**Product**
A palm-sized wheeled robot, driven by an Arduino Uno, for a youth group's robotics badge. Children build it, program it and take it home.

**Goals**
- Drive straight, curve and turn on the spot, at 0.1 m/s or more.
- Carry 100 g of added sensors anywhere on top.
- Half an hour of driving on one battery, at about 3 W.
- Change the battery without tools. Reach the USB socket without taking anything apart.
- It can be picked up and turned over, and nothing falls out.
- A wheel held by hand breaks nothing.
- A plug pushed in wrongly must not reverse the supply.

**Limits**
- At most 130 mm long, 110 mm wide and 80 mm high, leads included, to fit the storage boxes.
- At most 300 g with battery, without added sensors.
- Used indoors on tables, cutting mats and smooth floors. Stored in cars, up to 50 °C.

**Must fit**
- Arduino Uno: 68.6 × 53.3 mm, with 3.2 mm holes at (13.97, 2.54), (15.24, 50.8), (66.04, 7.62) and (66.04, 35.56) from the corner beside the power jack. It takes a 5.5 × 2.1 mm plug and gives 5 V, up to 1 A. Nothing may be soldered to it, since the children use the board again in later projects.
- One 9 V block of any make to IEC 6LR61: 46.5 to 48.5 × 24.5 to 26.5 × 15.5 to 17.5 mm.

**Volume and cost**
- 60 kits a year.
- Parts under 60 euros a kit, controller included.

**Who makes it**
- Volunteers in a club workshop with a desktop filament printer and hand tools.
- There is no money for moulds. Soldering is done by adults beforehand; the children have screwdrivers.

## Design

**What a table-top robot has to push**

I size for the heaviest case: 300 g of robot and 100 g of sensors, or 3.9 N. If the two driven wheels carried all of it, each would bear 2 N. With a friction of 1 and a tyre radius of 30 mm, a tyre slips at 2 × 0.03 = 0.06 N m. With the sensors at one side of the deck, the wheel there bears up to 2.4 N and slips at 0.07 N m. The harder case is a child holding a wheel, when the full stall torque goes into the structure.

**Three points, two of them driven**

Two wheels, each run at its own speed, give straight lines, curves and turns on the spot. Four driven wheels would scrub in every turn. Two more motors at 37 g each, with their wheels, would also take a robot of 220 to 245 g past 300 g. So there are two wheels and one free support behind them. Three points stand firmly on any table.

A swivel caster would swing round at each reversal and push the robot off its line. A 12 mm steel ball has no preferred direction and costs little.

**A motor that brings its own driver**

Geared DC motors need a separate driver board, which costs money and wiring. A continuous-rotation hobby servo holds motor, gears and driver in one case and takes pulses straight from the Uno. That settles it.

A standard servo gives 0.1 N m running and 0.31 N m at stall on 5 V, against the 0.07 N m at which the more heavily loaded tyre slips. At 50 rpm, 0.1 m/s needs a wheel of at least 38 mm. I take 60.5 mm over the tyre: π × 0.0605 × 50 / 60 = 0.16 m/s, and the servo cases clear the floor by 20 mm.

The servo's own bush carries the wheel. The tyre's middle plane lies only 3.8 mm outside the servo's boss, so 2.4 N of weight bends the shaft with only 9 N mm. Pushed sideways until it slips, the tyre adds 2.4 × 30 = 72 N mm. Together that is under 6 MPa in the spline's 5.3 mm core.

**Fitting a 9 V block into 130 mm**

The servos lie on their sides under the deck, back to back, with 8.8 mm between them for their leads. The Uno takes the top. If the battery lay between deck and board, the lead loops would rise from 68 to about 86 mm, over the 80 mm limit. So it hangs under the deck, behind the servos. Laid lengthwise it would add 22 mm to a robot 115 mm long and break the length limit. It lies across.

This puts the centre of mass about 25 mm behind the axle. The ball is 76.6 mm behind it and carries 25 / 76.6, a third of the weight. With 100 g on the deck's front edge, 22.5 mm ahead of the axle, the ball still bears on the floor when the robot stands or drives steadily. At a rear corner the 100 g stand 30 mm outside the line from ball to wheel, against 220 g of robot 27 mm inside it, so all three points still bear at rest.

**One frame, printed deck down**

At 60 a year, with no moulds, printing is the way. Separate brackets would add screws and work, so deck, servo tabs, battery bracket and caster leg are one piece. Its deck is 96.5 × 78 × 4.5 mm. With the deck's top on the bed everything else grows upward, and only the strap under the battery needs support. That support is pushed out through the deck's rear window.

The material is ABS. PLA is easier to print, but a spring under constant load creeps in it at 50 °C.

Each servo is held by two M4 screws in diagonally opposite holes, 49.5 mm apart. At stall each takes 0.31 / 0.0495 = 6.3 N. A rib behind each tab makes the thread 9.5 mm long, over two diameters, so the screws need no nuts.

**A bracket for every make of battery**

Battery widths differ by 2 mm, so a plain pocket would be loose or too tight. A printed leaf, 31 mm long and tapering from 2.2 to 1.1 mm, presses the battery against the rear jaw. It bends by 0.8 mm on the narrowest battery and 2.8 mm on the widest. I estimate 4.5 N on the widest, which gives 4.5 × 31 / (17.5 × 2.2² / 6) = 10 MPa at the root, along the layers. While the battery passes the step described below, the leaf bends 1.2 mm more, and this rises to about 14 MPa.

The battery slides in from the right, behind the wheel, up to a stop. Its snap then drops behind a 1.2 mm step. To take it out, push it forward and slide it back. A strap, 12 mm wide and 2 mm thick, keeps it from dropping.

**A ball that stays in when lifted**

The cup has a lip 0.5 mm deep on each side, so it must open by 1 mm to let the ball pass. Short jaws would crack between layers. Instead one lip is the tip of a finger, 7.5 mm wide and 30 mm long, cut free from the leg by three slits. I estimate 8 N to open it and about 4 N to pull the ball out, against a ball weight of 0.07 N. A small flat pad above the ball carries the load.

**Wheels and tyres**

Each wheel is a printed disc, 56 × 6 mm, with a 50 × 3.5 mm O-ring as its tyre. The groove's bottom is 53.5 mm across, so the ring is stretched by 7% and grips. The servo's round horn sits in a recess on the outer face. Two small screws, 7.3 mm from the axis, take 0.31 / 0.0146 = 21 N each at stall.

**Wiring against a reversed supply**

Loose jumper wires would be cheap, but children would sooner or later swap plus and minus. A small harness, soldered beforehand, has two polarised sockets for the servo plugs and one eight-way pin plug for the Uno. The plug reaches 5V, ground and A0 to A2; the left servo's signal is on A0 and the right's on A1. Pegs in RESET, 3V3 and Vin block it when it is shifted or turned round in the power sockets.

With these three alone, the plug would still go into A0 to A5, too far forward, or into the digital sockets on the other side. In both places two outputs can feed a servo backwards. So there are pegs in A3 and A5 too, and in AREF, 13, 1 and 0: wherever the plug is tried in one of these strips, either way round, at least one of its pins stands on a peg. The two digital strips are 1.6 pitches apart, from the last socket of one to the first of the other. So a plug laid across both may miss the pegs, but sets a pin on the plastic, 1 mm beside a socket's middle. Sensors keep A4 and 2 to 12, but lose the two-wire bus, which needs A4 and A5 together.

The servo leads run back between the cases and come up behind them. A cable tie holds the right servo's connector on the deck's left rail. The battery's lead goes up through the rear window to the jack, and pulling that plug cuts everything unless a USB cable is connected.

**Order of assembly and service**

After printing, an adult clears the support and drills and taps the holes. The children then:

- press the ball in and screw each servo between its tabs;
- screw a horn to each wheel, stretch the tyre on, push the wheel onto its spline and fit the centre screw;
- fix the Uno with three M3 screws on 2 mm spacers (the hole beside the jack has no room for a screw head), screw the guard to the deck with a fourth, and press the pegs in;
- connect and tie the leads, slide the battery in, and push its plug into the jack last.

A wheel comes off with one screw. With the battery out, a servo then needs two more, and its plug pulled; for the right one the cable tie is cut as well.

**Check against the brief**

- **Size:** met; about 115 × 100 × 68 mm over caster foot, screw heads and lead loops.
- **Mass:** met; 220 to 245 g by estimate.
- **Speed and steering:** met for speed, curves and turns; 0.16 m/s, and about 0.12 m/s with the tyres close to slipping. There are no encoders, so the two servos must be matched in the program, and how straight it then drives is to be tested.
- **100 g of sensors:** met for balance at rest and for drive torque. A sudden start or stop with the load on the front edge or a rear corner may lift the ball or a wheel, and is to be tested.
- **Half an hour at 3 W:** to be tested. Two servos at 0.15 A and the board at 0.05 A draw 0.35 A, or 3.2 W at 9 V. A small alkaline block gives much less than its rated 550 mAh at that current.
- **Battery and USB access:** met; no tools are needed, and the USB socket faces the rear above the deck.
- **Turned over:** the strap and the step hold the battery; nose down, the leaf keeps it behind the step with at least 1.3 N against its weight of 0.44 N. The ball's grip is to be tested, and so is the left servo's connector, which only its wires hold in place.
- **Held wheel:** a wheel screw presses the ABS with 21 / (1.7 × 3.5) = 3.5 MPa on average, against a strength of about 40 MPa, and the servo screws press less. How long the servo and the Uno's regulator bear it is to be tested.
- **Wrong plugging:** missed at the Uno's two six-pin headers. A servo plug fits them too, and can meet 5 V with its black wire and an output with its red. Each needs a cap, which isn't in the model yet; sensors then need a 5 V outlet on the harness. Elsewhere met for a plug held straight, by the nine pegs and the polarised servo sockets; the Uno's diode blocks a battery held to its snap the wrong way round. The analog and the digital sockets are both to be tested, also with the plug held at a slant, when a pin might touch a contact beside a peg, and with it pressed hard across both digital strips, where only plastic stops it and a pin might bend into a socket.
- **Any 6LR61:** met by the bracket's sizes; the largest battery has at least 0.4 mm to spare. The smallest battery has 2.7 mm of play in height and 2.4 mm in length, and only the leaf's pressure steadies it.
- **Uno:** met; it fits its own hole pattern, with nothing soldered to it.
- **Floors:** met on flat surfaces, but missed at the edges of thick cutting mats. The caster's foot is only 3 mm above the floor, so carpet and thresholds stop it, and the edge of a thick cutting mat may too. A larger ball must lift the foot over such mats; its size has to be worked out, and with it a larger leg, cup and sprung finger in the room behind the battery. Whether the wheels can drag the ball up the edge, also with the sensors at the rear, is to be tested.
- **50 °C:** to be tested on the loaded leaf.
- **60 euros:** not costed; the parts, controller included, have to be priced and added up before release. Hobby servos without a driver board, the single printed frame and the plain steel ball serve it.

Two weak spots of my own making stay open. Both servos run from the Uno's regulator, which saves a second supply but runs hot, at about 1 W. It can burn a child's finger, so a vented printed guard covers it, with 3.7 mm of air above the regulator. The guard closes three sides and the power jack the fourth; slots 2 mm wide let the heat out and no finger in. How hot the guard and the regulator under it get, also with a wheel held, is to be tested. When both start together they ask for 1.2 A, over its 1 A limit, and the 5 V dips briefly. So the robot's program must start them one after the other, at 0.6 + 0.15 + 0.05 = 0.8 A. With both wheels held the overload lasts; if the regulator can't bear it, the servos need that second supply. And the leg's layers lie across its bending load, so it must be printed with five walls instead of two; its strength has to be worked out with the larger ball.

I haven't yet drawn the larger ball, the header caps and the harness's 5 V outlet in the model below. No kit goes to the children until they are in.

design.py (build123d, millimetres) builds the pieces and their assembly, and ends with product, the parts list, where each made piece names the folder of its shop programs. Its other words: bodies: what moves as one, the first standing still; joins: how the copies of a body hold; joints: a tree, each at 0 in the pose drawn; rolls: how it runs on the floor; cables: drawn only; order: each copy with the way it comes from, and how far; show: about six seconds of the product at work; along: threaded on before the wire is fixed; in_place: wound, tied or threaded where it sits; carries: the load of its use; yearly: how many are made in a year; spec: the ratings, loads, sizes and flows of such a product; drives: what moves each axis; tools: tool points with their payload. Part 1 of 2:

FILE: design.py
"""A printed three-point robot with two servo-driven wheels, a ball caster and an Arduino Uno.

x points forward, y to the left, z up; the origin lies on the floor under the middle of the axle.
"""

from math import cos, radians, sin

from build123d import *


ON_TOP = (Align.CENTER, Align.CENTER, Align.MIN)
BELOW = (Align.CENTER, Align.CENTER, Align.MAX)
FROM_END = (Align.MIN, Align.CENTER, Align.MIN)
ALONG_X = (Align.MIN, Align.CENTER, Align.CENTER)
SIDES = RIGHT, LEFT = -1, 1

# Wheel and O-ring tyre
TYRE_D, TYRE_CORD = 60.5, 3.5
AXLE_Z = TYRE_D / 2
TRACK = 92
WHEEL_D, WHEEL_T = 56, 6
WHEEL_EDGE_R = 0.6
RECESS_D, RECESS_DEPTH, RECESS_EDGE_R = 25, 2.5, 0.8
WHEEL_BORE = 8.8  # pilots on the horn's hub
WHEEL_PILOT_D = 1.3
WHEEL_ANGLE = 79  # of the screw pair, above the forward direction
EDGE = 0.4  # chamfer on the print bed, and lead-in

# Standard-size servo (Futaba S3003 pattern); heights count from the flanges' seat
SERVO_L, SERVO_W = 40, 20
SERVO_MID = -10  # middle of the case, from the shaft
SERVO_BASE, SERVO_TOP = -26.6, 8.7
SERVO_SEAMS = (-22, -3)
FLANGE_L, FLANGE_T = 55, 2.7
FLANGE_HOLE_D, FLANGE_SLOT = 4.4, 2.2
FLANGE_PITCH_L, FLANGE_PITCH_W = 48.5, 10
BOSS_D, BOSS_TOP = 12, 11.2
GROMMET_Z, GROMMET_L = -23.5, 4.5
SHAFT_D, SHAFT_FOOT = 6, 2
SPLINE_D, SPLINE_TEETH, SPLINE_DEPTH, SPLINE_L = 5.9, 25, 0.3, 3.5  # 25T servo spline

# Round horn and its screws
HORN_D, HORN_T = 21, 2
HORN_HUB_D, HORN_RIM = 8.5, 0.6
HORN_WEB = 0.8
HORN_SCREW_D, HORN_SCREW_L = 2.6, 8
HORN_HOLE_D, HORN_HOLE_R, HORN_HOLE_SPREAD = 1.3, 8, 26
WHEEL_SCREW_D, WHEEL_SCREW_L, WHEEL_SCREW_R = 1.7, 5.5, 7.3

# Deck
DECK_REAR, DECK_FRONT, DECK_W = -74, 22.5, 78
DECK_TOP, DECK_T, DECK_R = 45, 4.5, 5
DECK_UNDER = DECK_TOP - DECK_T
DECK_MID = (DECK_REAR + DECK_FRONT) / 2
WINDOWS = ((-63.5, -46), (-25, 7.5))  # from x, to x
WINDOW_W, WINDOW_R = 63.5, 2.5
CORNER_HOLE_D = 2

# Servo tabs
TAB_FACE, TAB_T, TAB_BOTTOM = 31, 4.5, 17.5
TAB_SPAN, TAB_GAP = 59, 40.8  # over and between the two tabs of one servo
RIB_W, RIB_T, RIB_R = FLANGE_PITCH_L - TAB_GAP, 5, 1.5  # behind each tab
SERVO_BOLT_D, SERVO_BOLT_PITCH, SERVO_BOLT_L = 4, 0.7, 12
SPLINE_TOP = TRACK / 2 + WHEEL_T / 2 - RECESS_DEPTH - TAB_FACE

# Battery (IEC 6LR61) and its bracket
BATTERY_W, BATTERY_H, BATTERY_L, BATTERY_R = 26, 17, 44.5, 2.5
LEAST_W, MOST_W, MOST_H, MOST_L = 24.5, 26.5, 17.5, 48.5  # the standard's limits
BATTERY_REAR, BATTERY_END = -67.6, -20.5
BATTERY_X, BATTERY_BASE = BATTERY_REAR + BATTERY_W / 2, BATTERY_END + BATTERY_L
BATTERY_Z = DECK_UNDER - BATTERY_H / 2
BATTERY_RIM = 1.3
TERMINAL_PITCH, TERMINAL_H = 12.7, 3
STUD_D, STUD_SOCKET_D, STUD_FLOOR = 5.7, 8, 0.3
EYELET_D, EYELET_L = 3, 0.8
SNAP_W, SNAP_R, SNAP_T, SNAP_SKIRT = 16.6, 6.5, 1.5, 2.5
SNAP_TAIL_W, SNAP_TAIL_L = 9, 12.5
BRACKET_W, BRACKET_BOTTOM = 21, 20.3
BRACKET_CHAMFER, BRACKET_LIP = 1.5, 1.5
BATTERY_ROOM, SUPPORT_SCAR = 0.4, 0.3  # round the largest battery, and for the strap's rough face
STRAP_TOP = DECK_UNDER - MOST_H - BATTERY_ROOM - SUPPORT_SCAR
STRAP_Y, STRAP_W = 2.5, 12
WALL_X, WALL_T, WALL_FOOT = -36, 3, 2.5
STOP_W, STOP_T, STOP_BOTTOM = 3.5, 5, 32
STEP, STEP_W, STEP_LAND, STEP_LEAD = 1.2, 3, 1.5, 1 / 3  # how far it stands behind the snap; the slope of its lead-in
STEP_SECTIONS = ((34.5, 3), (DECK_UNDER, 6.5))  # height and length
STEP_Y = BATTERY_BASE - MOST_L - STUD_FLOOR - SNAP_T - BATTERY_ROOM
SLEEVE_FRONT = BATTERY_REAR + MOST_W + STEP + BATTERY_ROOM

# Leaf spring of the bracket
LEAF_ROOT_X, LEAF_ROOT_Y, LEAF_NOSE_Y = -39, 21, -10
LEAF_ROOT_T, LEAF_TIP_T, LEAF_PRELOAD = 2.2, 1.1, 0.8
LEAF_NOSE_X = BATTERY_REAR + LEAST_W - LEAF_PRELOAD
LEAF_NOSE, LEAF_RAMP_L = 1.2, 6
LEAF_BOTTOM = 27.5  # over the wall's haunch and the left servo's lead
NOTCH_FRONT, NOTCH_RIGHT, NOTCH_R = -32.5, -21, 1

# Caster leg; a section is its height, the x of its centre and its diameter
BALL_D = 12
BALL_X = -76.6
FOOT_Z, FOOT_D = 3, 15.8
LEG_SECTIONS = ((FOOT_Z, BALL_X, FOOT_D), (12, -76.4, 15.2), (28, -75.2, 11.8), (DECK_TOP, DECK_REAR, 8))
CUP_PLAY, CUP_LIP = 0.25, 0.5
CUP_PAD_D, CUP_PAD_H = 4, 1
CUP_SLOT_W, CUP_SLOT_TOP = 3.4, 12
FINGER_W, FINGER_L, FINGER_GAP, FINGER_BACK_GAP = 7.5, 30, 0.6, 1.4
FINGER_LEAN = (10, 4)  # inward and forward, with the leg
SLIT_CHAMFER = 0.8  # blunts the leg's edges beside the finger to a bead's width

# Arduino Uno; places on it count from the corner beside the power jack
PITCH = 2.54
UNO_X, UNO_W, UNO_T = -54, 53.34, 1.6
UNO_OUTLINE = ((0, 0), (66.04, 0), (66.04, 2.54), (68.58, 5.08), (68.58, 37.85), (66.04, 40.39), (66.04, 51.82), (64.52, UNO_W), (0, UNO_W))
UNO_HOLES = ((13.97, 2.54), (15.24, 50.8), (66.04, 7.62), (66.04, 35.56))
BOARD_SCREW_D, BOARD_SCREW_PITCH, BOARD_SCREW_L = 3, 0.5, 8
SPACER_D, SPACER_H = 5, 2
UNO_TOP = DECK_TOP + SPACER_H + UNO_T
STRIP_H, TAIL_L, PIN_W = 8.5, 1.6, 0.64
GRIP = 0.04  # interference on a pin or peg
PIN_HOLE = PIN_W - GRIP
MOUTH_W, MOUTH_H, THROAT_W, THROAT_H = 1.7, 0.6, 1, 3  # of a socket, above its contact
POWER_STRIP, ANALOG_STRIP = (39.37, 2.54), (57.15, 2.54)
HIGH_STRIP, LOW_STRIP = (32.77, 50.8), (54.61, 50.8)
HEADERS = ((64, 27.5, 90), (17.5, 45.3, 0))  # x, y, angle
USB_AT, USB_L, USB_W, USB_H, USB_DEPTH = (-7, 37), 16.3, 12, 10.9, 9
JACK_AT, JACK_L, JACK_W, JACK_H, JACK_AXIS, JACK_DEPTH = (-1.9, 7.62), 14.2, 9, 11, 6.5, 9
PROCESSOR_AT, PROCESSOR_L, PROCESSOR_PINS = (46.1, 17), 35.5, 14
PROCESSOR_W, PROCESSOR_H, DIP_SOCKET_H = 6.6, 3.7, 4
CAPACITORS = ((19.8, 6.5), (27.4, 6.5))
CAN_D, CAN_H, CAN_BASE_H, CAN_LEADS = 6.3, 5.7, 1, (1, 4)
CRYSTAL_AT, FUSE_AT = (15.8, 28.5), (3, 26)
RESET_AT, REGULATOR_AT = (55.5, 26.5), (7.5, 18.5)
RESET_H, BUTTON_D = 2.4, 3.2
USB_TONGUE = (5.6, 3.2)
LEG_W, LEG_T = 1.4, 0.8
LEG_ROW_L = (PROCESSOR_PINS - 1) * PITCH + LEG_W
SEAT = 1.5  # how deep tongue, button and legs sit in their housings
SMALL_CHIPS = ((19.9, 37), (19.7, 20.5))
POWER_LAMP, SIGNAL_LAMPS = (58.6, 37.5), ((27, 41), (27, 37), (27, 34.8))
PASSIVES = ((25.5, 25), (25.5, 27), (25.5, 29), (29, 25), (29, 27), (23.5, 32), (13, 34), (13, 36.5), (3, 29.6), (62, 39.5))

# Guard over the Uno's regulator, screwed to the deck behind the board
GUARD_REAR, GUARD_FRONT, GUARD_Y, GUARD_W, GUARD_T = -73, -39.5, -7.6, 12.8, 1.6
GUARD_H, GUARD_LIFT = 7, 1.6  # its top and its lower edge, above the board
GUARD_SHOULDER = 2  # how deep it stands in the rear window, which keeps it from turning
GUARD_SLOT_W, GUARD_SLOT_L, GUARD_SLOT_PITCH = 2, 8, 3.5
GUARD_HOLE = (-70, GUARD_Y)

# Barrel plug 5.5 x 2.1 and three-way servo plugs
BARREL_D, BARREL_BORE, BARREL_OUT = 5.5, 2.1, 5
COLLAR_D, COLLAR_T = 7.6, 0.6
SLEEVE_D, SLEEVE_L, SLEEVE_NECK_D, SLEEVE_NECK_L = 8.4, 15.5, 5.4, 1.8
PLUG_L, PLUG_W, PLUG_T, PLUG_KEY = 14, 7.7, 2.6, 0.7
LEAD_D, BATTERY_WIRE_D = 1.3, 1.5

# Servo harness: two polarised sockets on one eight-way pin plug
WIRE_D = 1  # AWG 26
PIN_IN, PIN_OUT = 6, 1.5  # into a contact, and of a solder tail
SOCKET_L, SOCKET_WALL_L, SOCKET_WALL_T, SOCKET_PLAY = 2.5, 7, 0.8, 0.05
SOCKET_UNDER = -PLUG_T / 2 - SOCKET_PLAY - SOCKET_WALL_T
SOCKET_TAIL = Vector(-SOCKET_L - 0.8, 0, SOCKET_UNDER - WIRE_D / 2)
HARNESS_H = 1.5
# The Uno's right-hand sockets from the rear, with the gap between the two strips
UNO_WAYS = ("RESET", "3V3", "5V", "GND 1", "GND 2", "Vin", "gap", "A0", "A1", "A2", "A3", "A4", "A5")
PINNED_WAYS, PEGGED_WAYS = ("5V", "GND 1", "GND 2", "gap", "A0", "A1", "A2"), ("3V3", "Vin", "RESET", "A3", "A5")
DIGITAL_PEGS = ((HIGH_STRIP, 0), (HIGH_STRIP, 2), (LOW_STRIP, 6), (LOW_STRIP, 7))  # AREF, 13, 1 and 0, as strip and way from the rear
TIE_X, TIE_W, TIE_T, TIE_HEAD = -14, 2.5, 1, 4
TIE_GROOVE = TIE_T + 0.2
RAIL_W = (DECK_W - WINDOW_W) / 2
RAIL_Y = (DECK_W - RAIL_W) / 2

FLANGE_HOLES = [(SERVO_MID + i * FLANGE_PITCH_L / 2, j * FLANGE_PITCH_W / 2) for i in (-1, 1) for j in (-1, 1)]
BOARD_HOLES = [(UNO_X + x, y - UNO_W / 2) for x, y in UNO_HOLES]
SCREWED_HOLES = BOARD_HOLES[1:]  # the hole beside the jack stays empty
CORNER_HOLES = [(x, side * (DECK_W / 2 - DECK_R)) for x in (DECK_REAR + DECK_R, DECK_FRONT - DECK_R) for side in SIDES]


def on_axle(side, out=0.0, angle=0.0):
    """On a wheel's axis, z outward, so far out from the tabs' face; x is raised by angle."""
    seat = Plane((0, side * TAB_FACE, AXLE_Z), x_dir=(1, 0, 0), z_dir=(0, side, 0))
    return seat.location * Location((0, 0, out), (0, 0, -side * angle))


# The upper rear and the lower front hole of each servo are bolted
BOLT_SEATS = [on_axle(side) * Pos(SERVO_MID + end * FLANGE_PITCH_L / 2, side * end * FLANGE_PITCH_W / 2) for side in SIDES for end in (-1, 1)]
TAP_RUN_OUT = 4  # pitches of room beyond a thread
# Mouth (z points out of the hole), diameter, pitch, length
TAPPED_HOLES = [
    *[(seat, SERVO_BOLT_D, SERVO_BOLT_PITCH, TAB_T + RIB_T) for seat in BOLT_SEATS],
    *[(Pos(x, y, DECK_TOP), BOARD_SCREW_D, BOARD_SCREW_PITCH, DECK_T) for x, y in [*BOARD_HOLES, GUARD_HOLE]]]


# Printed pieces

def make_frame():
    with BuildPart() as frame:
        # Deck with its two windows
        with BuildSketch(Plane.XY.offset(DECK_UNDER)):
            with Locations((DECK_MID, 0)):
                RectangleRounded(DECK_FRONT - DECK_REAR, DECK_W, DECK_R)
            for start, end in WINDOWS:
                with Locations(((start + end) / 2, 0)):
                    RectangleRounded(end - start, WINDOW_W, WINDOW_R, mode=Mode.SUBTRACT)
        extrude(amount=DECK_T)
        chamfer(frame.edges().group_by(Axis.Z)[-1], EDGE)

        # Notch under the Uno, in which the leaf spring stands on the print bed and the right servo's lead comes up
        notch_rear, wall_right = WINDOWS[0][1] - WINDOW_R, STRAP_Y - STRAP_W / 2
        with BuildSketch(Plane.XY.offset(DECK_UNDER)) as notch:
            Polygon((notch_rear, NOTCH_RIGHT), (NOTCH_FRONT, NOTCH_RIGHT), (NOTCH_FRONT, wall_right), (WALL_X, wall_right),
                    (WALL_X, LEAF_ROOT_Y), (notch_rear, LEAF_ROOT_Y), align=None)
            fillet(notch.vertices().group_by(Axis.X)[-1], NOTCH_R)
        extrude(amount=DECK_T, mode=Mode.SUBTRACT)

        # Groove under the left rail for the cable tie
        with Locations((TIE_X, RAIL_Y, DECK_UNDER)):
            Box(TIE_W + 1, RAIL_W, TIE_GROOVE, align=ON_TOP, mode=Mode.SUBTRACT)

        # Four servo tabs; their ribs stiffen them and give the M4 threads two diameters
        with BuildSketch(Plane.XY.offset(TAB_BOTTOM)):
            with Locations((SERVO_MID, 0)):
                with GridLocations((TAB_SPAN + TAB_GAP) / 2, 2 * TAB_FACE - TAB_T, 2, 2):
                    RectangleRounded((TAB_SPAN - TAB_GAP) / 2, TAB_T, 0.6)
                with GridLocations(FLANGE_PITCH_L, 2 * TAB_FACE - TAB_T - RIB_T, 2, 2):
                    RectangleRounded(RIB_W, TAB_T + RIB_T, RIB_R)
        extrude(amount=DECK_UNDER - TAB_BOTTOM)
        chamfer(frame.edges().group_by(Axis.Z)[0], EDGE)

        # Rear jaw of the battery bracket, with its lip; the battery slides in along it from the right
        with BuildSketch(Plane.XZ):
            lip_x = BATTERY_REAR + BRACKET_LIP
            Polygon((DECK_REAR, DECK_UNDER), (DECK_REAR, BRACKET_BOTTOM + BRACKET_CHAMFER), (DECK_REAR + BRACKET_CHAMFER, BRACKET_BOTTOM),
                    (BATTERY_REAR, BRACKET_BOTTOM), (lip_x, STRAP_TOP - EDGE), (lip_x, STRAP_TOP),
                    (BATTERY_REAR, STRAP_TOP + BRACKET_LIP), (BATTERY_REAR, DECK_UNDER), align=None)
        extrude(amount=BRACKET_W / 2, both=True)

        # A strap under the battery ties the jaw to a front wall:
        # no 6LR61 can drop out, and a load on the caster can't open the bracket
        with BuildSketch(Plane.XZ.offset(-STRAP_Y)):
            haunch_x, wall_front = SLEEVE_FRONT - BRACKET_LIP, WALL_X + WALL_T
            Polygon((BATTERY_REAR, STRAP_TOP), (BATTERY_REAR, BRACKET_BOTTOM), (wall_front - BRACKET_CHAMFER, BRACKET_BOTTOM),
                    (wall_front, BRACKET_BOTTOM + BRACKET_CHAMFER), (wall_front, DECK_UNDER - 2 * WALL_FOOT), (wall_front + WALL_FOOT, DECK_UNDER),
                    (WALL_X, DECK_UNDER), (WALL_X, STRAP_TOP + WALL_X - haunch_x), (haunch_x, STRAP_TOP), align=None)
        extrude(amount=STRAP_W / 2, both=True)

        # Lengthwise the battery lies between a stop at its base and a step that its snap drops behind
        with BuildSketch(Plane.XY.offset(STOP_BOTTOM)):
            with Locations((BATTERY_REAR, BATTERY_BASE)):
                Rectangle(STOP_W, STOP_T, align=(Align.MIN, Align.MIN))
        extrude(amount=DECK_UNDER - STOP_BOTTOM)
        for z, length in STEP_SECTIONS:
            with BuildSketch(Plane.XY.offset(z)):
                with Locations((BATTERY_REAR + STEP, STEP_Y)):
                    Polygon((0, 0), (-STEP_W, 0), (-STEP_W, -length), ((STEP_LAND - length) * STEP_LEAD, -length), (0, -STEP_LAND), align=None)
        loft(ruled=True)

        # The leaf presses the battery to the jaw and behind the step, with 1.3 N on the narrowest and 4.5 N on the widest.
        # Its ramp lets the battery in; pushed forward off the step, the battery slides out again.
        # It bends along its layers, and is drawn free, as it is printed: the battery bends it back by what the two share
        with BuildSketch(Plane.XY.offset(LEAF_BOTTOM)):
            neck_x, neck_y = LEAF_NOSE_X + LEAF_NOSE, LEAF_NOSE_Y + 3 * LEAF_NOSE
            ramp_y, tab_y = LEAF_NOSE_Y - LEAF_RAMP_L, TAB_FACE - TAB_T
            Polygon((LEAF_ROOT_X, tab_y), (LEAF_ROOT_X, LEAF_ROOT_Y), (neck_x, neck_y), (LEAF_NOSE_X, LEAF_NOSE_Y + LEAF_NOSE),
                    (LEAF_NOSE_X, LEAF_NOSE_Y), (SLEEVE_FRONT, ramp_y), (SLEEVE_FRONT + LEAF_TIP_T, ramp_y + LEAF_TIP_T / 2),
                    (neck_x + LEAF_TIP_T, LEAF_NOSE_Y), (neck_x + LEAF_TIP_T, neck_y), (LEAF_ROOT_X + LEAF_ROOT_T, LEAF_ROOT_Y),
                    (LEAF_ROOT_X + LEAF_ROOT_T, tab_y), align=None)
        extrude(amount=DECK_TOP - LEAF_BOTTOM)

        # The ball's sprung lip is the tip of a finger in the leg's left side; the jaw makes room for it
        finger = Pos(BALL_X, BALL_D / 2 - CUP_LIP, FOOT_Z) * Rot(*FINGER_LEAN, 0)
        outward = (Align.CENTER, Align.MIN, Align.CENTER)
        with Locations(finger):
            Box(FINGER_W + FINGER_GAP, FOOT_D, 2 * FINGER_L, align=outward, mode=Mode.SUBTRACT)

        # Caster leg, widening to its foot
        for z, x, d in LEG_SECTIONS:
            with BuildSketch(Plane.XY.offset(z)):
                with Locations((x, 0)):
                    Circle(d / 2)
        loft()

        # Three slits free the finger, the one behind it with a round end. It gives 1 mm under 8 N, and holds the ball against a pull of 4 N
        with Locations(finger), GridLocations(FINGER_W + FINGER_GAP, 0, 2, 1):
            Box(FINGER_GAP, FOOT_D, 2 * FINGER_L, align=outward, mode=Mode.SUBTRACT)
        on_leg = frame.edges(Select.LAST).filter_by(GeomType.BSPLINE)
        slit_edges = on_leg.filter_by_position(Axis.Y, FINGER_W / 2, FOOT_D).filter_by_position(Axis.Z, BALL_D / 2, BRACKET_BOTTOM).sort_by(Axis.X)
        chamfer([slit_edges.first, slit_edges.last], SLIT_CHAMFER)
        with BuildSketch(Plane(finger * Plane.YZ.location)):
            with Locations((-FINGER_BACK_GAP / 2, 0)):
                SlotOverall(2 * FINGER_L + FINGER_BACK_GAP, FINGER_BACK_GAP, rotation=90)
        extrude(amount=FINGER_W / 2 + FINGER_GAP, both=True, mode=Mode.SUBTRACT)

        # The cup's mouth is set off to the left and ends in that slit, which leaves a fixed lip on the right
        with BuildSketch(Plane.XY.offset(FOOT_Z)):
            with Locations((BALL_X, CUP_PLAY + CUP_LIP)):
                Circle(BALL_D / 2 + CUP_PLAY)
            with Locations((BALL_X, BALL_D / 2 - CUP_LIP - FINGER_BACK_GAP / 2)):
                Rectangle(FOOT_D, FOOT_D, align=(Align.CENTER, Align.MIN), mode=Mode.SUBTRACT)
        extrude(amount=BALL_D / 2 - FOOT_Z, mode=Mode.SUBTRACT)

        # Ball cup, the pad in its crown that carries the weight, and the slot on the right
        with Locations((BALL_X, 0, BALL_D / 2 + CUP_PLAY)):
            Sphere(BALL_D / 2 + CUP_PLAY, mode=Mode.SUBTRACT)
        with Locations((BALL_X, 0, FOOT_Z)):
            Box(CUP_SLOT_W, FOOT_D, CUP_SLOT_TOP - FOOT_Z, align=(Align.CENTER, Align.MAX, Align.MIN), mode=Mode.SUBTRACT)
        with Locations((BALL_X, 0, BALL_D)):
            Cylinder(CUP_PAD_D / 2, CUP_PAD_H, align=ON_TOP)

        # M4 in the tabs, M3 on the Uno's pattern and for its guard; printed at the core size, so that the tap has stock to cut.
        # The M3 have only the deck's 1.5 diameters, since servos and battery lie right below; they carry 25 g.
        for place, d, pitch, length in TAPPED_HOLES:
            with Locations(place):
                CounterSinkHole((d - pitch) / 2, d / 2, length + TAP_RUN_OUT * pitch, 90)

        # Corner holes for add-ons
        with Locations([(x, y, DECK_TOP) for x, y in CORNER_HOLES]):
            Hole(CORNER_HOLE_D / 2, DECK_T)
    return frame.part


def make_wheel():
    """The inner face lies on z = 0."""
    with BuildPart() as wheel:
        Cylinder(WHEEL_D / 2, WHEEL_T, align=ON_TOP)
        with Locations((0, 0, WHEEL_T)):
            CounterBoreHole(WHEEL_BORE / 2, RECESS_D / 2, RECESS_DEPTH)
        recess_edge, rim_edge = wheel.edges().group_by(Axis.Z)[-1].sort_by(SortBy.RADIUS)
        fillet(recess_edge, RECESS_EDGE_R)
        fillet(rim_edge, WHEEL_EDGE_R)
        chamfer(wheel.edges().group_by(Axis.Z)[0], EDGE)
        chamfer(wheel.edges().filter_by_position(Axis.Z, WHEEL_T - RECESS_DEPTH, WHEEL_T - RECESS_DEPTH).sort_by(SortBy.RADIUS)[0], EDGE)

        # Tyre groove: a round bottom between 45 degree flanks, which print without support
        with BuildSketch(Plane.XZ) as groove:
            with Locations(((TYRE_D - TYRE_CORD) / 2, WHEEL_T / 2)):
                Rectangle(TYRE_CORD, TYRE_CORD, rotation=45)
            fillet(groove.vertices().sort_by(Axis.X)[0], TYRE_CORD / 2)
        revolve(axis=Axis.Z, mode=Mode.SUBTRACT)

        with PolarLocations(WHEEL_SCREW_R, 2):
            Hole(WHEEL_PILOT_D / 2)
    return wheel.part


def make_guard():
    """Drawn in its place. It prints without support, lying on its left side."""
    room_rear, room_front = UNO_X - 0.5, GUARD_FRONT - GUARD_T
    top, edge, shoulder_x = UNO_TOP + GUARD_H, UNO_TOP + GUARD_LIFT, WINDOWS[0][0] + 0.2
    with BuildPart() as guard:
        # The foot is as thick as spacer and board together, so that it takes the same screw
        with BuildSketch(Plane.XZ.offset(-GUARD_Y)):
            Polygon((GUARD_REAR, DECK_TOP), (GUARD_REAR, UNO_TOP), (room_rear - GUARD_T, UNO_TOP), (room_rear - GUARD_T, top),
                    (GUARD_FRONT, top), (GUARD_FRONT, edge), (room_rear, edge), (room_rear, DECK_TOP - GUARD_SHOULDER),
                    (shoulder_x, DECK_TOP - GUARD_SHOULDER), (shoulder_x, DECK_TOP), align=None)
        extrude(amount=GUARD_W / 2, both=True)

        # Room for the regulator; the power jack closes its right side
        with Locations((room_rear, GUARD_Y - GUARD_W / 2, UNO_TOP)):
            Box(room_front - room_rear, GUARD_W - GUARD_T, GUARD_H - GUARD_T, align=(Align.MIN, Align.MIN, Align.MIN), mode=Mode.SUBTRACT)

        # Vents, too narrow for a finger, and the screw's hole
        with Locations(((room_rear + room_front) / 2, GUARD_Y, top)), GridLocations(GUARD_SLOT_PITCH, 0, 4, 1):
            Box(GUARD_SLOT_W, GUARD_SLOT_L, 3 * GUARD_T, mode=Mode.SUBTRACT)
        with Locations((*GUARD_HOLE, UNO_TOP)):
            Hole(BOARD_SCREW_D / 2 + 0.1)
    return guard.part


# Bought pieces: tyre, ball, screws

def make_tyre():
    # The ring is bought with a 50 bore and drawn as stretched into its groove, its cord still round
    with BuildPart() as tyre:
        Torus((TYRE_D - TYRE_CORD) / 2, TYRE_CORD / 2)
    return tyre.part


def make_ball():
    with BuildPart() as ball:
        Sphere(BALL_D / 2)
    return ball.part


def pan_screw(d, length, head_d, head_h, point=0.0, slotted=False):
    """The head stands on z = 0; point is the length of a self-tapping tip."""
    with BuildPart() as screw:
        Cylinder(head_d / 2, head_h, align=ON_TOP)
        fillet(screw.edges().group_by(Axis.Z)[-1], 0.55 * head_h)
        Cylinder(d / 2, length, align=BELOW)
        with Locations((0, 0, head_h)):
            if slotted:
                Box(head_d, 0.2 * d, 0.5 * head_h, align=BELOW, mode=Mode.SUBTRACT)
            else:
                with PolarLocations(0, 2, angular_range=180):
                    Box(d, 0.22 * d, 0.55 * head_h, align=BELOW, mode=Mode.SUBTRACT)
        with Locations((0, 0, -length)):
            tip_l, tip_d = (point, 0.2 * d) if point else (0.12 * d, 0.77 * d)
            Cylinder(d / 2, tip_l, align=ON_TOP, mode=Mode.SUBTRACT)
            Cone(tip_d / 2, d / 2, tip_l, align=ON_TOP)
    return screw.part


def make_servo_bolt():
    return pan_screw(SERVO_BOLT_D, SERVO_BOLT_L, 8, 3.1)


def make_board_screw():
    return pan_screw(BOARD_SCREW_D, BOARD_SCREW_L, 5.6, 2.4)


def make_horn_screw():
    return pan_screw(HORN_SCREW_D, HORN_SCREW_L, 4.9, 2.2, point=2.1)


def make_wheel_screw():
    return pan_screw(WHEEL_SCREW_D, WHEEL_SCREW_L, 3.2, 1.3, point=0.6, slotted=True)


def make_spacer():
    with BuildPart() as spacer:
        Cylinder(SPACER_D / 2, SPACER_H, align=ON_TOP)
        Hole(BOARD_SCREW_D / 2 + 0.1)
    return spacer.part


# Bought pieces: servo. The shaft is the z axis, the flanges' seat lies on z = 0.

def spline_outline(d):
    """Corners of the 25-tooth spline."""
    steps = [(d / 2 - SPLINE_DEPTH * (k % 2), radians(180 * k / SPLINE_TEETH)) for k in range(2 * SPLINE_TEETH)]
    return [(r * cos(a), r * sin(a)) for r, a in steps]


def make_servo_case():
    front, rear = SERVO_MID + SERVO_L / 2, SERVO_MID - SERVO_L / 2
    with BuildPart() as case:
        with BuildSketch(Plane.XY.offset(SERVO_BASE)):
            with Locations((SERVO_MID, 0)):
                RectangleRounded(SERVO_L, SERVO_W, 1)
        extrude(amount=SERVO_TOP - SERVO_BASE)
        chamfer(case.edges().group_by(Axis.Z)[0] + case.edges().group_by(Axis.Z)[-1], 0.5)

        # Seams between lid, middle case and gear cover
        for z in SERVO_SEAMS:
            with BuildSketch(Plane.XY.offset(z)):
                with Locations((SERVO_MID, 0)):
                    Rectangle(SERVO_L + 2, SERVO_W + 2)
                    RectangleRounded(SERVO_L - 0.5, SERVO_W - 0.5, 1, mode=Mode.SUBTRACT)
            extrude(amount=0.3, mode=Mode.SUBTRACT)

        # Flanges with slotted holes and a rib each
        with BuildSketch():
            with Locations((SERVO_MID, 0)):
                RectangleRounded(FLANGE_L, SERVO_W - 0.6, 1.5)
            with Locations(FLANGE_HOLES):
                Circle(FLANGE_HOLE_D / 2, mode=Mode.SUBTRACT)
            with Locations((SERVO_MID, 0)):
                with GridLocations(FLANGE_L, FLANGE_PITCH_W, 2, 2):
                    Rectangle(FLANGE_L - FLANGE_PITCH_L, FLANGE_SLOT, mode=Mode.SUBTRACT)
        extrude(amount=FLANGE_T)
        with BuildSketch(Plane.XZ):
            with Locations((SERVO_MID, FLANGE_T)):
                Trapezoid(FLANGE_L - 1, 2.2, 18, align=(Align.CENTER, Align.MIN))
        extrude(amount=0.7, both=True)

        # Raised gear cover and shaft boss
        with BuildSketch(Plane.XY.offset(SERVO_TOP)):
            Circle(SERVO_W / 2 - 1)
            RectangleRounded(-rear - 4, BOSS_D, 1.5, align=(Align.MAX, Align.CENTER))
        extrude(amount=1)
        with Locations((0, 0, SERVO_TOP)):
            Cylinder(BOSS_D / 2, BOSS_TOP - SERVO_TOP, align=ON_TOP)
        with Locations((0, 0, BOSS_TOP)):
            Hole(SHAFT_D / 2 + 0.05, BOSS_TOP - SHAFT_FOOT)

        # Cable grommet and the sunken heads of the four case screws
        with Locations((front, 0, GROMMET_Z)):
            Box(GROMMET_L, 6, 3, align=(Align.MIN, Align.CENTER, Align.CENTER))
        with Locations((SERVO_MID, 0, SERVO_BASE)):
            with GridLocations(SERVO_L - 6, SERVO_W - 6, 2, 2):
                Cylinder(2, 1.5, align=ON_TOP, mode=Mode.SUBTRACT)
                Cylinder(1.7, 1.5, align=ON_TOP)
                with PolarLocations(0, 2, angular_range=180):
                    Box(2, 0.5, 0.8, align=ON_TOP, mode=Mode.SUBTRACT)
    return case.part


def make_servo_output():
    with BuildPart() as output:
        with Locations((0, 0, SHAFT_FOOT)):
            Cylinder(SHAFT_D / 2, SPLINE_TOP - SPLINE_L - SHAFT_FOOT, align=ON_TOP)
        with BuildSketch(Plane.XY.offset(SPLINE_TOP)):
            Polygon(*spline_outline(SPLINE_D), align=None)
        extrude(amount=-SPLINE_L)
        with Locations((0, 0, SPLINE_TOP)):
            Hole(0.4 * HORN_SCREW_D, HORN_SCREW_L + 1)
    return output.part


def make_horn():
    """The plate's back, which bears on the wheel, lies on z = 0."""
    hub_l = SPLINE_L - 0.1
    with BuildPart() as horn:
        Cylinder(HORN_D / 2, HORN_T, align=ON_TOP)
        Cylinder(HORN_HUB_D / 2, HORN_T + HORN_RIM, align=ON_TOP)
        Cylinder(HORN_HUB_D / 2, hub_l, align=BELOW)
        chamfer(horn.edges().group_by(Axis.Z)[0] + horn.edges().group_by(Axis.Z)[-1], 0.3)
        with Locations((0, 0, HORN_T + HORN_RIM)):
            CounterBoreHole(HORN_SCREW_D / 2 + 0.1, 3.1, HORN_T + HORN_RIM - HORN_WEB)
        with BuildSketch():
            Polygon(*spline_outline(SPLINE_D + 0.02), align=None)
        extrude(amount=-hub_l, mode=Mode.SUBTRACT)

        # Four groups of three holes; two are opened out for the wheel screws
        for start in (-HORN_HOLE_SPREAD, HORN_HOLE_SPREAD):
            with PolarLocations(HORN_HOLE_R, 4, start):
                Hole(HORN_HOLE_D / 2)
        with PolarLocations(WHEEL_SCREW_R, 2, 90):
            Hole(HORN_HOLE_D / 2)
        with PolarLocations(WHEEL_SCREW_R, 2):
            Hole(WHEEL_SCREW_D / 2 + 0.05)
    return horn.part


def make_servo_plug():
    """The mouth lies at x = 0, the lead leaves toward +x, the latch windows face +z; two bevelled edges key it."""
    with BuildPart() as plug:
        Box(PLUG_L, PLUG_W, PLUG_T, align=ALONG_X)
        chamfer(plug.edges().filter_by(Axis.X).group_by(Axis.Z)[0], PLUG_KEY)
        with GridLocations(0, PITCH, 1, 3):
            Box(PIN_IN + 0.5, PIN_HOLE, PIN_HOLE, align=ALONG_X, mode=Mode.SUBTRACT)
            with Locations((0, 0, 0), (PLUG_L, 0, 0)):
                Box(2, 1.5, 1.5, mode=Mode.SUBTRACT)
            # Window, and in it the lance that holds the contact
            with Locations((2.5, 0, PLUG_T / 2 - 0.3)):
                Box(5, 2, 0.6, align=ALONG_X, mode=Mode.SUBTRACT)
            with Locations((4.5, 0, PLUG_T / 2 - 0.3)):
                Box(3, 1.3, 0.6, align=ALONG_X)
    return plug.part


# Bought pieces: servo harness

def make_servo_socket():
    """It lies as its plug does. Two ribs on its wall fill the plug's bevels, so that the plug enters one way up only."""
    with BuildPart() as socket:
        with Locations((-SOCKET_L, 0, SOCKET_UNDER)):
            Box(SOCKET_L, PLUG_W, PLUG_T / 2 - SOCKET_UNDER, align=FROM_END)
            Box(SOCKET_L + SOCKET_WALL_L, PLUG_W, SOCKET_WALL_T, align=FROM_END)
        with BuildSketch(Plane.YZ):
            with Locations((0, SOCKET_UNDER + SOCKET_WALL_T)):
                Rectangle(PLUG_W, PLUG_KEY - SOCKET_PLAY, align=(Align.CENTER, Align.MIN))
                Trapezoid(PLUG_W, PLUG_KEY, 45, align=(Align.CENTER, Align.MAX), rotation=180, mode=Mode.SUBTRACT)
        extrude(amount=SOCKET_WALL_L)
        with GridLocations(0, PITCH, 1, 3):
            Box(2 * SOCKET_L, PIN_HOLE, PIN_HOLE, mode=Mode.SUBTRACT)
    return socket.part


def make_socket_pin():
    """Right-angle pin; its tail is turned toward the socket's wall."""
    with BuildPart() as pin:
        with Locations((SOCKET_TAIL.X, 0, 0)):
            Box(PIN_IN - SOCKET_TAIL.X, PIN_W, PIN_W, align=ALONG_X)
        with Locations(SOCKET_TAIL - (0, 0, PIN_W / 2)):
            Box(PIN_W, PIN_W, PIN_W - SOCKET_TAIL.Z, align=ON_TOP)
    return pin.part


def way_x(way):
    """Along the Uno's right-hand sockets, from the 5V one."""
    return (UNO_WAYS.index(way) - UNO_WAYS.index("5V")) * PITCH


def make_harness_plug():
    """Low pin header at 2.54 pitch; the 5V pin stands at the origin, and the way over Vin is empty."""
    with BuildPart() as plug:
        with BuildSketch():
            with Locations((-PITCH / 2, 0)):
                RectangleRounded(way_x(PINNED_WAYS[-1]) + PITCH, PITCH, 0.4, align=(Align.MIN, Align.CENTER))
            with Locations([(way_x(way), 0) for way in PINNED_WAYS]):
                Rectangle(PIN_HOLE, PIN_HOLE, mode=Mode.SUBTRACT)
        extrude(amount=HARNESS_H)
    return plug.part


def make_harness_pin():
    with BuildPart() as pin:
        with Locations((0, 0, -PIN_IN)):
            Box(PIN_W, PIN_W, PIN_IN + HARNESS_H + PIN_OUT, align=ON_TOP)
        chamfer(pin.edges().group_by(Axis.Z)[0], 0.2)
    return pin.part


def make_key_peg():
    with BuildPart() as peg:
        Box(MOUTH_W, MOUTH_W, MOUTH_H, align=BELOW)
        Box(THROAT_W + GRIP, THROAT_W + GRIP, THROAT_H, align=BELOW)
    return peg.part


def make_cable_tie():
    """As drawn tight and cut off: round the rail, the plug, the socket's wall and its three wires; z = 0 is the deck's top."""
    under, wall_top = TIE_GROOVE - DECK_T, PLUG_T / 2 - SOCKET_UNDER
    half = [(RAIL_W / 2, under), (PLUG_W / 2, 0), (PLUG_W / 2, wall_top), (PITCH + WIRE_D, wall_top + WIRE_D)]
    with BuildPart() as tie:
        with BuildSketch(Plane.YZ):
            loop = Polygon(*half, *[(-y, z) for y, z in reversed(half)], align=None)
            offset(amount=TIE_T)
            add(loop, mode=Mode.SUBTRACT)
        extrude(amount=TIE_W / 2, both=True)
        with Locations((0, -PLUG_W / 2, 0)):
            Box(TIE_HEAD, TIE_HEAD - TIE_T / 2, TIE_HEAD - TIE_T, align=(Align.CENTER, Align.MAX, Align.MIN))
    return tie.part


# Bought pieces: battery and its lead. The terminal end lies on z = 0.

def make_battery():
    with BuildPart() as battery:
        with BuildSketch():
            RectangleRounded(BATTERY_W, BATTERY_H, BATTERY_R)
        extrude(amount=-BATTERY_L)
        chamfer(battery.edges().group_by(Axis.Z)[0] + battery.edges().group_by(Axis.Z)[-1], 0.5)

        # Seam of the jacket's rolled rim
        with BuildSketch(Plane.XY.offset(-BATTERY_RIM)):
            Rectangle(BATTERY_W + 1, BATTERY_H + 1)
            RectangleRounded(BATTERY_W - 0.4, BATTERY_H - 0.4, BATTERY_R - 0.2, mode=Mode.SUBTRACT)
        extrude(amount=-0.3, mode=Mode.SUBTRACT)

        # Plus stud and minus socket
        with Locations((-TERMINAL_PITCH / 2, 0)):
            add(make_stud())
        with Locations((TERMINAL_PITCH / 2, 0)):
            add(make_stud_socket())
    return battery.part


def make_stud():
    with BuildPart() as stud:
        Cylinder(STUD_D / 2, TERMINAL_H, align=ON_TOP)
        fillet(stud.edges().group_by(Axis.Z)[-1], 0.5)
        Cylinder(EYELET_D / 2, EYELET_L, align=BELOW)
    return stud.part


def make_stud_socket():
    with BuildPart() as socket:
        with BuildSketch():
            RegularPolygon(STUD_SOCKET_D / 2, 6, major_radius=False)
        extrude(amount=TERMINAL_H)
        with Locations((0, 0, TERMINAL_H)):
            Hole(STUD_D / 2, TERMINAL_H - STUD_FLOOR)
        Cylinder(EYELET_D / 2, EYELET_L, align=BELOW)
    return socket.part


def make_snap():
    """Vinyl cover of the T-shaped snap; the leads leave by its tail."""
    with BuildPart() as snap:
        with BuildSketch():
            RectangleRounded(BATTERY_W + 0.5, SNAP_W, SNAP_R)
            RectangleRounded(SNAP_TAIL_W, SNAP_TAIL_L, 1, align=(Align.CENTER, Align.MAX))
        extrude(amount=SNAP_SKIRT + SNAP_T)
        fillet(snap.edges().group_by(Axis.Z)[-1], 0.8)
        with GridLocations(TERMINAL_PITCH, 0, 2, 1):
            Cylinder(STUD_SOCKET_D / 2 + 0.8, SNAP_SKIRT, align=ON_TOP, mode=Mode.SUBTRACT)
            Cylinder(EYELET_D / 2, SNAP_SKIRT + EYELET_L, align=ON_TOP, mode=Mode.SUBTRACT)
    return snap.part


def make_barrel():
    """The barrel enters the jack along +z; its root lies on z = 0."""
    with BuildPart() as barrel:
        Cylinder(BARREL_D / 2, BARREL_OUT + JACK_DEPTH, align=ON_TOP)
        chamfer(barrel.edges().group_by(Axis.Z)[-1], 0.4)
        Cylinder(COLLAR_D / 2, COLLAR_T, align=ON_TOP)
        with Locations((0, 0, BARREL_OUT + JACK_DEPTH)):
            Hole(BARREL_BORE / 2, JACK_DEPTH)
    return barrel.part


def make_sleeve():
    with BuildPart() as sleeve:
        Cylinder(SLEEVE_D / 2, SLEEVE_L, align=BELOW)
        fillet(sleeve.edges().group_by(Axis.Z)[0], 1.2)
        Cylinder(SLEEVE_NECK_D / 2, SLEEVE_L + SLEEVE_NECK_L, align=BELOW)
        fillet(sleeve.edges().group_by(Axis.Z)[0], 0.6)
        with Locations((0, 0, -SLEEVE_L - SLEEVE_NECK_L)):
            Cylinder(BATTERY_WIRE_D + 0.2, 6, align=ON_TOP, mode=Mode.SUBTRACT)
    return sleeve.part


# Bought pieces: Arduino Uno. The board's top face is z = 0, and its parts stand on it.

def make_uno_board():
    with BuildPart() as board:
        with BuildSketch():
            Polygon(*UNO_OUTLINE, align=None)
            with Locations(UNO_HOLES):
                Circle(BOARD_SCREW_D / 2 + 0.1, mode=Mode.SUBTRACT)
        extrude(amount=-UNO_T)

        # Solder tails of the socket strips, the headers and the processor's socket
        with BuildSketch(Plane.XY.offset(-UNO_T)):
            for places, ways in (((POWER_STRIP, ANALOG_STRIP), 6), ((HIGH_STRIP, LOW_STRIP), 8)):
                with Locations(places), GridLocations(PITCH, 0, ways, 1):
                    Rectangle(0.7, 0.7)
            with Locations([Location((x, y), angle) for x, y, angle in HEADERS]), GridLocations(PITCH, PITCH, 3, 2):
                Rectangle(0.7, 0.7)
            with Locations(PROCESSOR_AT), GridLocations(PITCH, 3 * PITCH, PROCESSOR_PINS, 2):
                Rectangle(0.7, 0.7)
        extrude(amount=-TAIL_L)
    return board.part


def socket_strip(ways):
    with BuildPart() as strip:
        Box(ways * PITCH, PITCH, STRIP_H, align=ON_TOP)
        with Locations((0, 0, STRIP_H)), GridLocations(PITCH, 0, ways, 1):
            for width, depth in ((MOUTH_W, MOUTH_H), (THROAT_W, THROAT_H), (PIN_HOLE, PIN_IN + 0.5)):
                Box(width, width, depth, align=BELOW, mode=Mode.SUBTRACT)
    return strip.part


def make_six_way_strip():
    return socket_strip(6)


def make_eight_way_strip():
    return socket_strip(8)


def make_header_base():
    with BuildPart() as base:
        with BuildSketch():
            with GridLocations(PITCH, 0, 3, 1):
                RectangleRounded(PITCH + 0.1, 2 * PITCH, 0.5)
            with GridLocations(PITCH, PITCH, 3, 2):
                Rectangle(PIN_W, PIN_W, mode=Mode.SUBTRACT)
        extrude(amount=PITCH)
    return base.part


def make_header_pin():
    with BuildPart() as pin:
        Box(PIN_W, PIN_W, STRIP_H, align=ON_TOP)
    return pin.part


def make_usb_shell():
    """USB type B socket; the mouth lies at x = 0."""
    with BuildPart() as shell:
        Box(USB_L, USB_W, USB_H, align=FROM_END)
        fillet(shell.edges().filter_by(Axis.X).group_by(Axis.Z)[-1], 0.6)
        with BuildSketch(Plane.YZ) as mouth:
            with Locations((0, USB_H / 2)):
                Rectangle(8.5, 7.8)
            chamfer(mouth.vertices().group_by(Axis.Y)[-1], 1.5)
        extrude(amount=USB_DEPTH, mode=Mode.SUBTRACT)
        with Locations((USB_DEPTH + SEAT, 0, USB_H / 2)):
            Box(SEAT, *USB_TONGUE, align=(Align.MAX, Align.CENTER, Align.CENTER), mode=Mode.SUBTRACT)

        # Seams of the front plate and of the folded back cover, and the lances in the sides
        for x in (0.5, USB_L - 4):
            with BuildSketch(Plane.YZ.offset(x)):
                with Locations((0, USB_H / 2)):
                    Rectangle(USB_W + 1, USB_H + 1)
                    RectangleRounded(USB_W - 0.5, USB_H - 0.5, 0.5, mode=Mode.SUBTRACT)
            extrude(amount=0.25, mode=Mode.SUBTRACT)
        for x, z, length in ((5.5, 7.8, 5), (10.5, 8, 1.8), (14.5, 6, 1.8)):
            with Locations((x, 0, z)), GridLocations(0, USB_W, 1, 2):
                Box(length, 0.6, 2, mode=Mode.SUBTRACT)
    return shell.part


def make_usb_tongue():
    with BuildPart() as tongue:
        Box(USB_DEPTH + SEAT - 0.5, *USB_TONGUE, align=(Align.MAX, Align.CENTER, Align.CENTER))
        chamfer(tongue.edges().group_by(Axis.X)[0], 0.4)
    return tongue.part


def make_jack():
    """Barrel jack 5.5 x 2.1; the mouth lies at x = 0."""
    with BuildPart() as jack:
        Box(3.3, JACK_W, JACK_H, align=FROM_END)
        Box(JACK_L, JACK_W - 0.4, JACK_AXIS, align=FROM_END)
        with Locations(Plane.YZ), Locations((0, JACK_AXIS)):
            Cylinder(JACK_W / 2 - 0.4, JACK_L, align=ON_TOP)
            Cylinder(BARREL_D / 2 + 0.4, JACK_DEPTH, align=ON_TOP, mode=Mode.SUBTRACT)
        # Band round its rear end
        with Locations(Plane.YZ.offset(JACK_L)), Locations((0, JACK_AXIS)):
            Cylinder(JACK_W / 2 - 0.1, 1.5, align=BELOW)
        with Locations(Plane.YZ.offset(JACK_DEPTH)), Locations((0, JACK_AXIS)):
            Cylinder(BARREL_BORE / 2, JACK_DEPTH - 1.5, align=BELOW)
    return jack.part


def make_processor():
    """ATmega328P, 28-pin DIP, in its socket."""
    with BuildPart() as chip:
        Box(PROCESSOR_L, 4 * PITCH, DIP_SOCKET_H, align=ON_TOP)
        with Locations((0, 0, DIP_SOCKET_H)):
            Box(PROCESSOR_L - 0.7, PROCESSOR_W, PROCESSOR_H, align=ON_TOP)
            with GridLocations(0, PROCESSOR_W + LEG_T, 1, 2):
                Box(LEG_ROW_L, LEG_T, SEAT, align=BELOW, mode=Mode.SUBTRACT)
        chamfer(chip.edges().group_by(Axis.Z)[-1], 0.3)
        with Locations((0, 0, DIP_SOCKET_H + PROCESSOR_H)):
            with Locations((PROCESSOR_L / 2 - 0.5, 0)):
                Hole(1, 0.7)
            with GridLocations(PROCESSOR_L - 10, 0, 2, 1):
                Hole(1, 0.2)
    return chip.part


def make_processor_legs():
    # One row of legs; what sticks in the socket is one bar
    with BuildPart() as legs:
        Box(LEG_ROW_L, LEG_T, SEAT, align=BELOW)
        with GridLocations(PITCH, 0, PROCESSOR_PINS, 1):
            Box(LEG_W, LEG_T, 2.2, align=ON_TOP)
    return legs.part


def make_capacitor_can():
    with BuildPart() as can:
        Cylinder(CAN_D / 2, CAN_H - CAN_BASE_H, align=ON_TOP)
        fillet(can.edges().group_by(Axis.Z)[-1], 0.4)
        with Locations((0, 0, 1)):
            Torus(CAN_D / 2 + 0.1, 0.4, mode=Mode.SUBTRACT)
        Box(*CAN_LEADS, CAN_BASE_H, align=BELOW)
    return can.part


def make_capacitor_base():
    with BuildPart() as base:
        Box(CAN_D + 0.3, CAN_D + 0.3, CAN_BASE_H, align=ON_TOP)
        chamfer(base.edges().filter_by(Axis.Z).group_by(Axis.Y)[0], 1)
        Box(*CAN_LEADS, CAN_BASE_H, align=ON_TOP, mode=Mode.SUBTRACT)
    return base.part


def make_crystal():
    """16 MHz, HC-49S."""
    with BuildPart() as crystal:
        with BuildSketch():
            SlotOverall(11.4, 4.7)
        extrude(amount=0.7)
        with BuildSketch():
            SlotOverall(10.2, 3.7)
        extrude(amount=3.8)
        fillet(crystal.edges().group_by(Axis.Z)[-1], 0.5)
    return crystal.part


def make_reset_switch():
    with BuildPart() as switch:
        with BuildSketch():
            RectangleRounded(6, 6, 0.5)
        extrude(amount=RESET_H)
        with Locations((0, 0, RESET_H)):
            Hole(BUTTON_D / 2, SEAT)
    return switch.part


def make_reset_button():
    with BuildPart() as button:
        Cylinder(BUTTON_D / 2, SEAT + 0.9, align=ON_TOP)
        fillet(button.edges().group_by(Axis.Z)[-1], 0.5)
    return button.part


def make_regulator():
    # 5 V linear regulator, SOT-223
    with BuildPart() as regulator:
        Box(3.5, 6.5, 1.7, align=ON_TOP)
        Box(3.5, 3, 0.3, align=(Align.MAX, Align.CENTER, Align.MIN))
        with GridLocations(0, 2.3, 1, 3):
            Box(3.5, 0.7, 0.3, align=FROM_END)
    return regulator.part


def surface_part(length, width, height):
    with BuildPart() as part:
        Box(length, width, height, align=ON_TOP)
        chamfer(part.edges().group_by(Axis.Z)[-1], 0.2)
    return part.part


def make_small_chip():
    return surface_part(5, 5, 1)


def make_fuse():
    return surface_part(3.2, 4.5, 1)


def make_lamp():
    return surface_part(2.2, 1.4, 1)


def make_passive():
    return surface_part(1.6, 0.9, 0.7)


# Places

def on_horn(side, out=0.0):
    return on_axle(side, SPLINE_TOP + out, WHEEL_ANGLE)


def on_uno(at=(0, 0), z=0.0, angle=0.0):
    return Location((UNO_X + at[0], at[1] - UNO_W / 2, UNO_TOP + z), (0, 0, angle))


def on_battery(x=0.0, out=0.0, facing=0):
    """On the battery's terminal end, z to the right; facing=180 turns toward the battery."""
    end = Plane((BATTERY_X, BATTERY_END, BATTERY_Z), x_dir=(1, 0, 0), z_dir=(0, -1, 0))
    return end.location * Location((x, 0, out), (facing, 0, 0))

SNAP_OUT = TERMINAL_H + STUD_FLOOR
POWER_PLUG = on_uno(JACK_AT, JACK_AXIS) * Location((-BARREL_OUT, 0, 0), (0, 90, 0))
HEADER_PINS = [on_uno((x, y), 0, angle) * pin for x, y, angle in HEADERS for pin in GridLocations(PITCH, PITCH, 3, 2)]
SERVO_BOLTS = [seat * Pos(0, 0, FLANGE_T) for seat in BOLT_SEATS]
LEFT_PLUG = Pos(-19, -18.8, 53) * Rot(0, -20, 0)  # lies between the processor and the power sockets
RIGHT_PLUG = Pos(TIE_X - SOCKET_WALL_L / 2, RAIL_Y, DECK_TOP + PLUG_T / 2) * Rot(180, 0, 0)  # tied on the left rail
SERVO_PLUGS = (RIGHT_PLUG, LEFT_PLUG)
HARNESS = on_uno(POWER_STRIP, STRIP_H) * Pos(-PITCH / 2, 0, 0)  # at the 5V socket
KEY_PLACES = [
    *[HARNESS * Pos(way_x(way), 0, 0) for way in PEGGED_WAYS],
    *[on_uno(strip, STRIP_H) * Pos((way - 3.5) * PITCH, 0, 0) for strip, way in DIGITAL_PEGS]]

if __name__ == "__main__":
    assembly = Compound(children=[
        Location() * make_frame(),  # Frame-1
        Pos(BALL_X, 0, BALL_D / 2) * make_ball(),  # Ball-1
        *[on_axle(side) * make_servo_case() for side in SIDES],  # Servo case
        *[on_axle(side, 0, WHEEL_ANGLE) * make_servo_output() for side in SIDES],  # Servo output
        *[place * make_servo_bolt() for place in SERVO_BOLTS],  # Servo bolt
        *[on_horn(side, RECESS_DEPTH - WHEEL_T) * make_wheel() for side in SIDES],  # Wheel
        *[on_horn(side, RECESS_DEPTH - WHEEL_T / 2) * make_tyre() for side in SIDES],  # Tyre
        *[on_horn(side) * make_horn() for side in SIDES],  # Horn
        *[on_horn(side, HORN_WEB) * make_horn_screw() for side in SIDES],  # Horn screw
        *[on_horn(side, HORN_T) * hole * make_wheel_screw() for side in SIDES for hole in PolarLocations(WHEEL_SCREW_R, 2)],  # Wheel screw
        *[Pos(x, y, DECK_TOP) * make_spacer() for x, y in SCREWED_HOLES],  # Spacer
        *[Pos(x, y, UNO_TOP) * make_board_screw() for x, y in [*SCREWED_HOLES, GUARD_HOLE]],  # Board screw
        Location() * make_guard(),  # Guard-1
        on_uno() * make_uno_board(),  # Uno board-1
        *[on_uno(at) * make_six_way_strip() for at in (POWER_STRIP, ANALOG_STRIP)],  # Uno six-way socket
        *[on_uno(at) * make_eight_way_strip() for at in (HIGH_STRIP, LOW_STRIP)],  # Uno eight-way socket
        *[on_uno((x, y), 0, angle) * make_header_base() for x, y, angle in HEADERS],  # Uno header base
        *[place * make_header_pin() for place in HEADER_PINS],  # Uno header pin
        on_uno(USB_AT) * make_usb_shell(),  # Uno USB socket-1
        on_uno(USB_AT, USB_H / 2) * Pos(USB_DEPTH + SEAT, 0, 0) * make_usb_tongue(),  # Uno USB tongue-1
        on_uno(JACK_AT) * make_jack(),  # Uno power jack-1
        on_uno(PROCESSOR_AT) * make_processor(),  # Uno processor-1
        *[on_uno(PROCESSOR_AT, DIP_SOCKET_H) * row * make_processor_legs() for row in GridLocations(0, PROCESSOR_W + LEG_T, 1, 2)],  # Uno processor legs
        *[on_uno(at) * make_capacitor_base() for at in CAPACITORS],  # Uno capacitor base
        *[on_uno(at, CAN_BASE_H) * make_capacitor_can() for at in CAPACITORS],  # Uno capacitor
        on_uno(CRYSTAL_AT) * make_crystal(),  # Uno crystal-1
        on_uno(RESET_AT) * make_reset_switch(),  # Uno reset switch-1
        on_uno(RESET_AT, RESET_H - SEAT) * make_reset_button(),  # Uno reset button-1
        on_uno(REGULATOR_AT) * make_regulator(),  # Uno regulator-1
        on_uno(FUSE_AT) * make_fuse(),  # Uno fuse-1
        *[on_uno(at) * make_small_chip() for at in SMALL_CHIPS],  # Uno chip
        on_uno(POWER_LAMP) * make_lamp(),  # Uno power LED-1
        *[on_uno(at) * make_lamp() for at in SIGNAL_LAMPS],  # Uno signal LED
        *[on_uno(at) * make_passive() for at in PASSIVES],  # Uno passive
        on_battery() * make_battery(),  # Battery-1
        on_battery(0, SNAP_OUT - SNAP_SKIRT) * make_snap(),  # Battery snap-1
        on_battery(-TERMINAL_PITCH / 2, SNAP_OUT, 180) * make_stud_socket(),  # Snap plus socket-1
        on_battery(TERMINAL_PITCH / 2, SNAP_OUT, 180) * make_stud(),  # Snap minus stud-1
        POWER_PLUG * make_barrel(),  # Power plug barrel-1
        POWER_PLUG * make_sleeve(),  # Power plug-1
        *[place * make_servo_plug() for place in SERVO_PLUGS],  # Servo plug
        *[place * make_servo_socket() for place in SERVO_PLUGS],  # Servo socket
        *[place * way * make_socket_pin() for place in SERVO_PLUGS for way in GridLocations(0, PITCH, 1, 3)],  # Servo socket pin
        HARNESS * make_harness_plug(),  # Harness plug-1
        *[HARNESS * Pos(way_x(way), 0, 0) * make_harness_pin() for way in PINNED_WAYS],  # Harness pin
        *[place * make_key_peg() for place in KEY_PLACES],  # Key peg
        Pos(TIE_X, RAIL_Y, DECK_TOP) * make_cable_tie(),  # Cable tie-1
    ])


# Wiring. A route's row is a point of the lead's middle line and the way across it, from black to the last wire.

def wire(d, finish, points):
    """One wire through points; at each it heads from the point before to the point after."""
    points = [Vector(p) for p in points]
    ways = [(points[min(k + 1, len(points) - 1)] - points[max(k - 1, 0)]).normalized() for k in range(len(points))]
    return {"d": d, "finish": finish, "through": [["frame", list(p), list(way)] for p, way in zip(points, ways)]}


def side_by_side(d, count, route):
    """The points of so many wires that lie side by side along a route."""
    middle = wire(d, "", [point for point, _ in route])["through"]
    rows = [(Vector(point), Vector(way).cross(Vector(across)).cross(Vector(way)).normalized()) for (_, point, way), (_, across) in zip(middle, route)]
    return [[point + across * d * (k - (count - 1) / 2) for point, across in rows] for k in range(count)]


def flat_lead(d, colours, route):
    return [wire(d, f"{colour} plastic", points) for colour, points in zip(colours, side_by_side(d, len(colours), route))]


def into_plug(plug, way):
    """The last points of a servo lead's wire, which ends in a contact of its plug."""
    return [(plug * Pos(PLUG_L + out, way * PITCH, 0)).position for out in (1.5, -1)]


def at_tail(plug, way, along=0.0):
    """A point under a socket's wall, so far along from a pin's tail."""
    return (plug * Pos(SOCKET_TAIL) * Pos(along, way * PITCH, 0)).position


def at_harness(way):
    return (HARNESS * Pos(way_x(way), PIN_W / 2, HARNESS_H + PIN_OUT / 2)).position
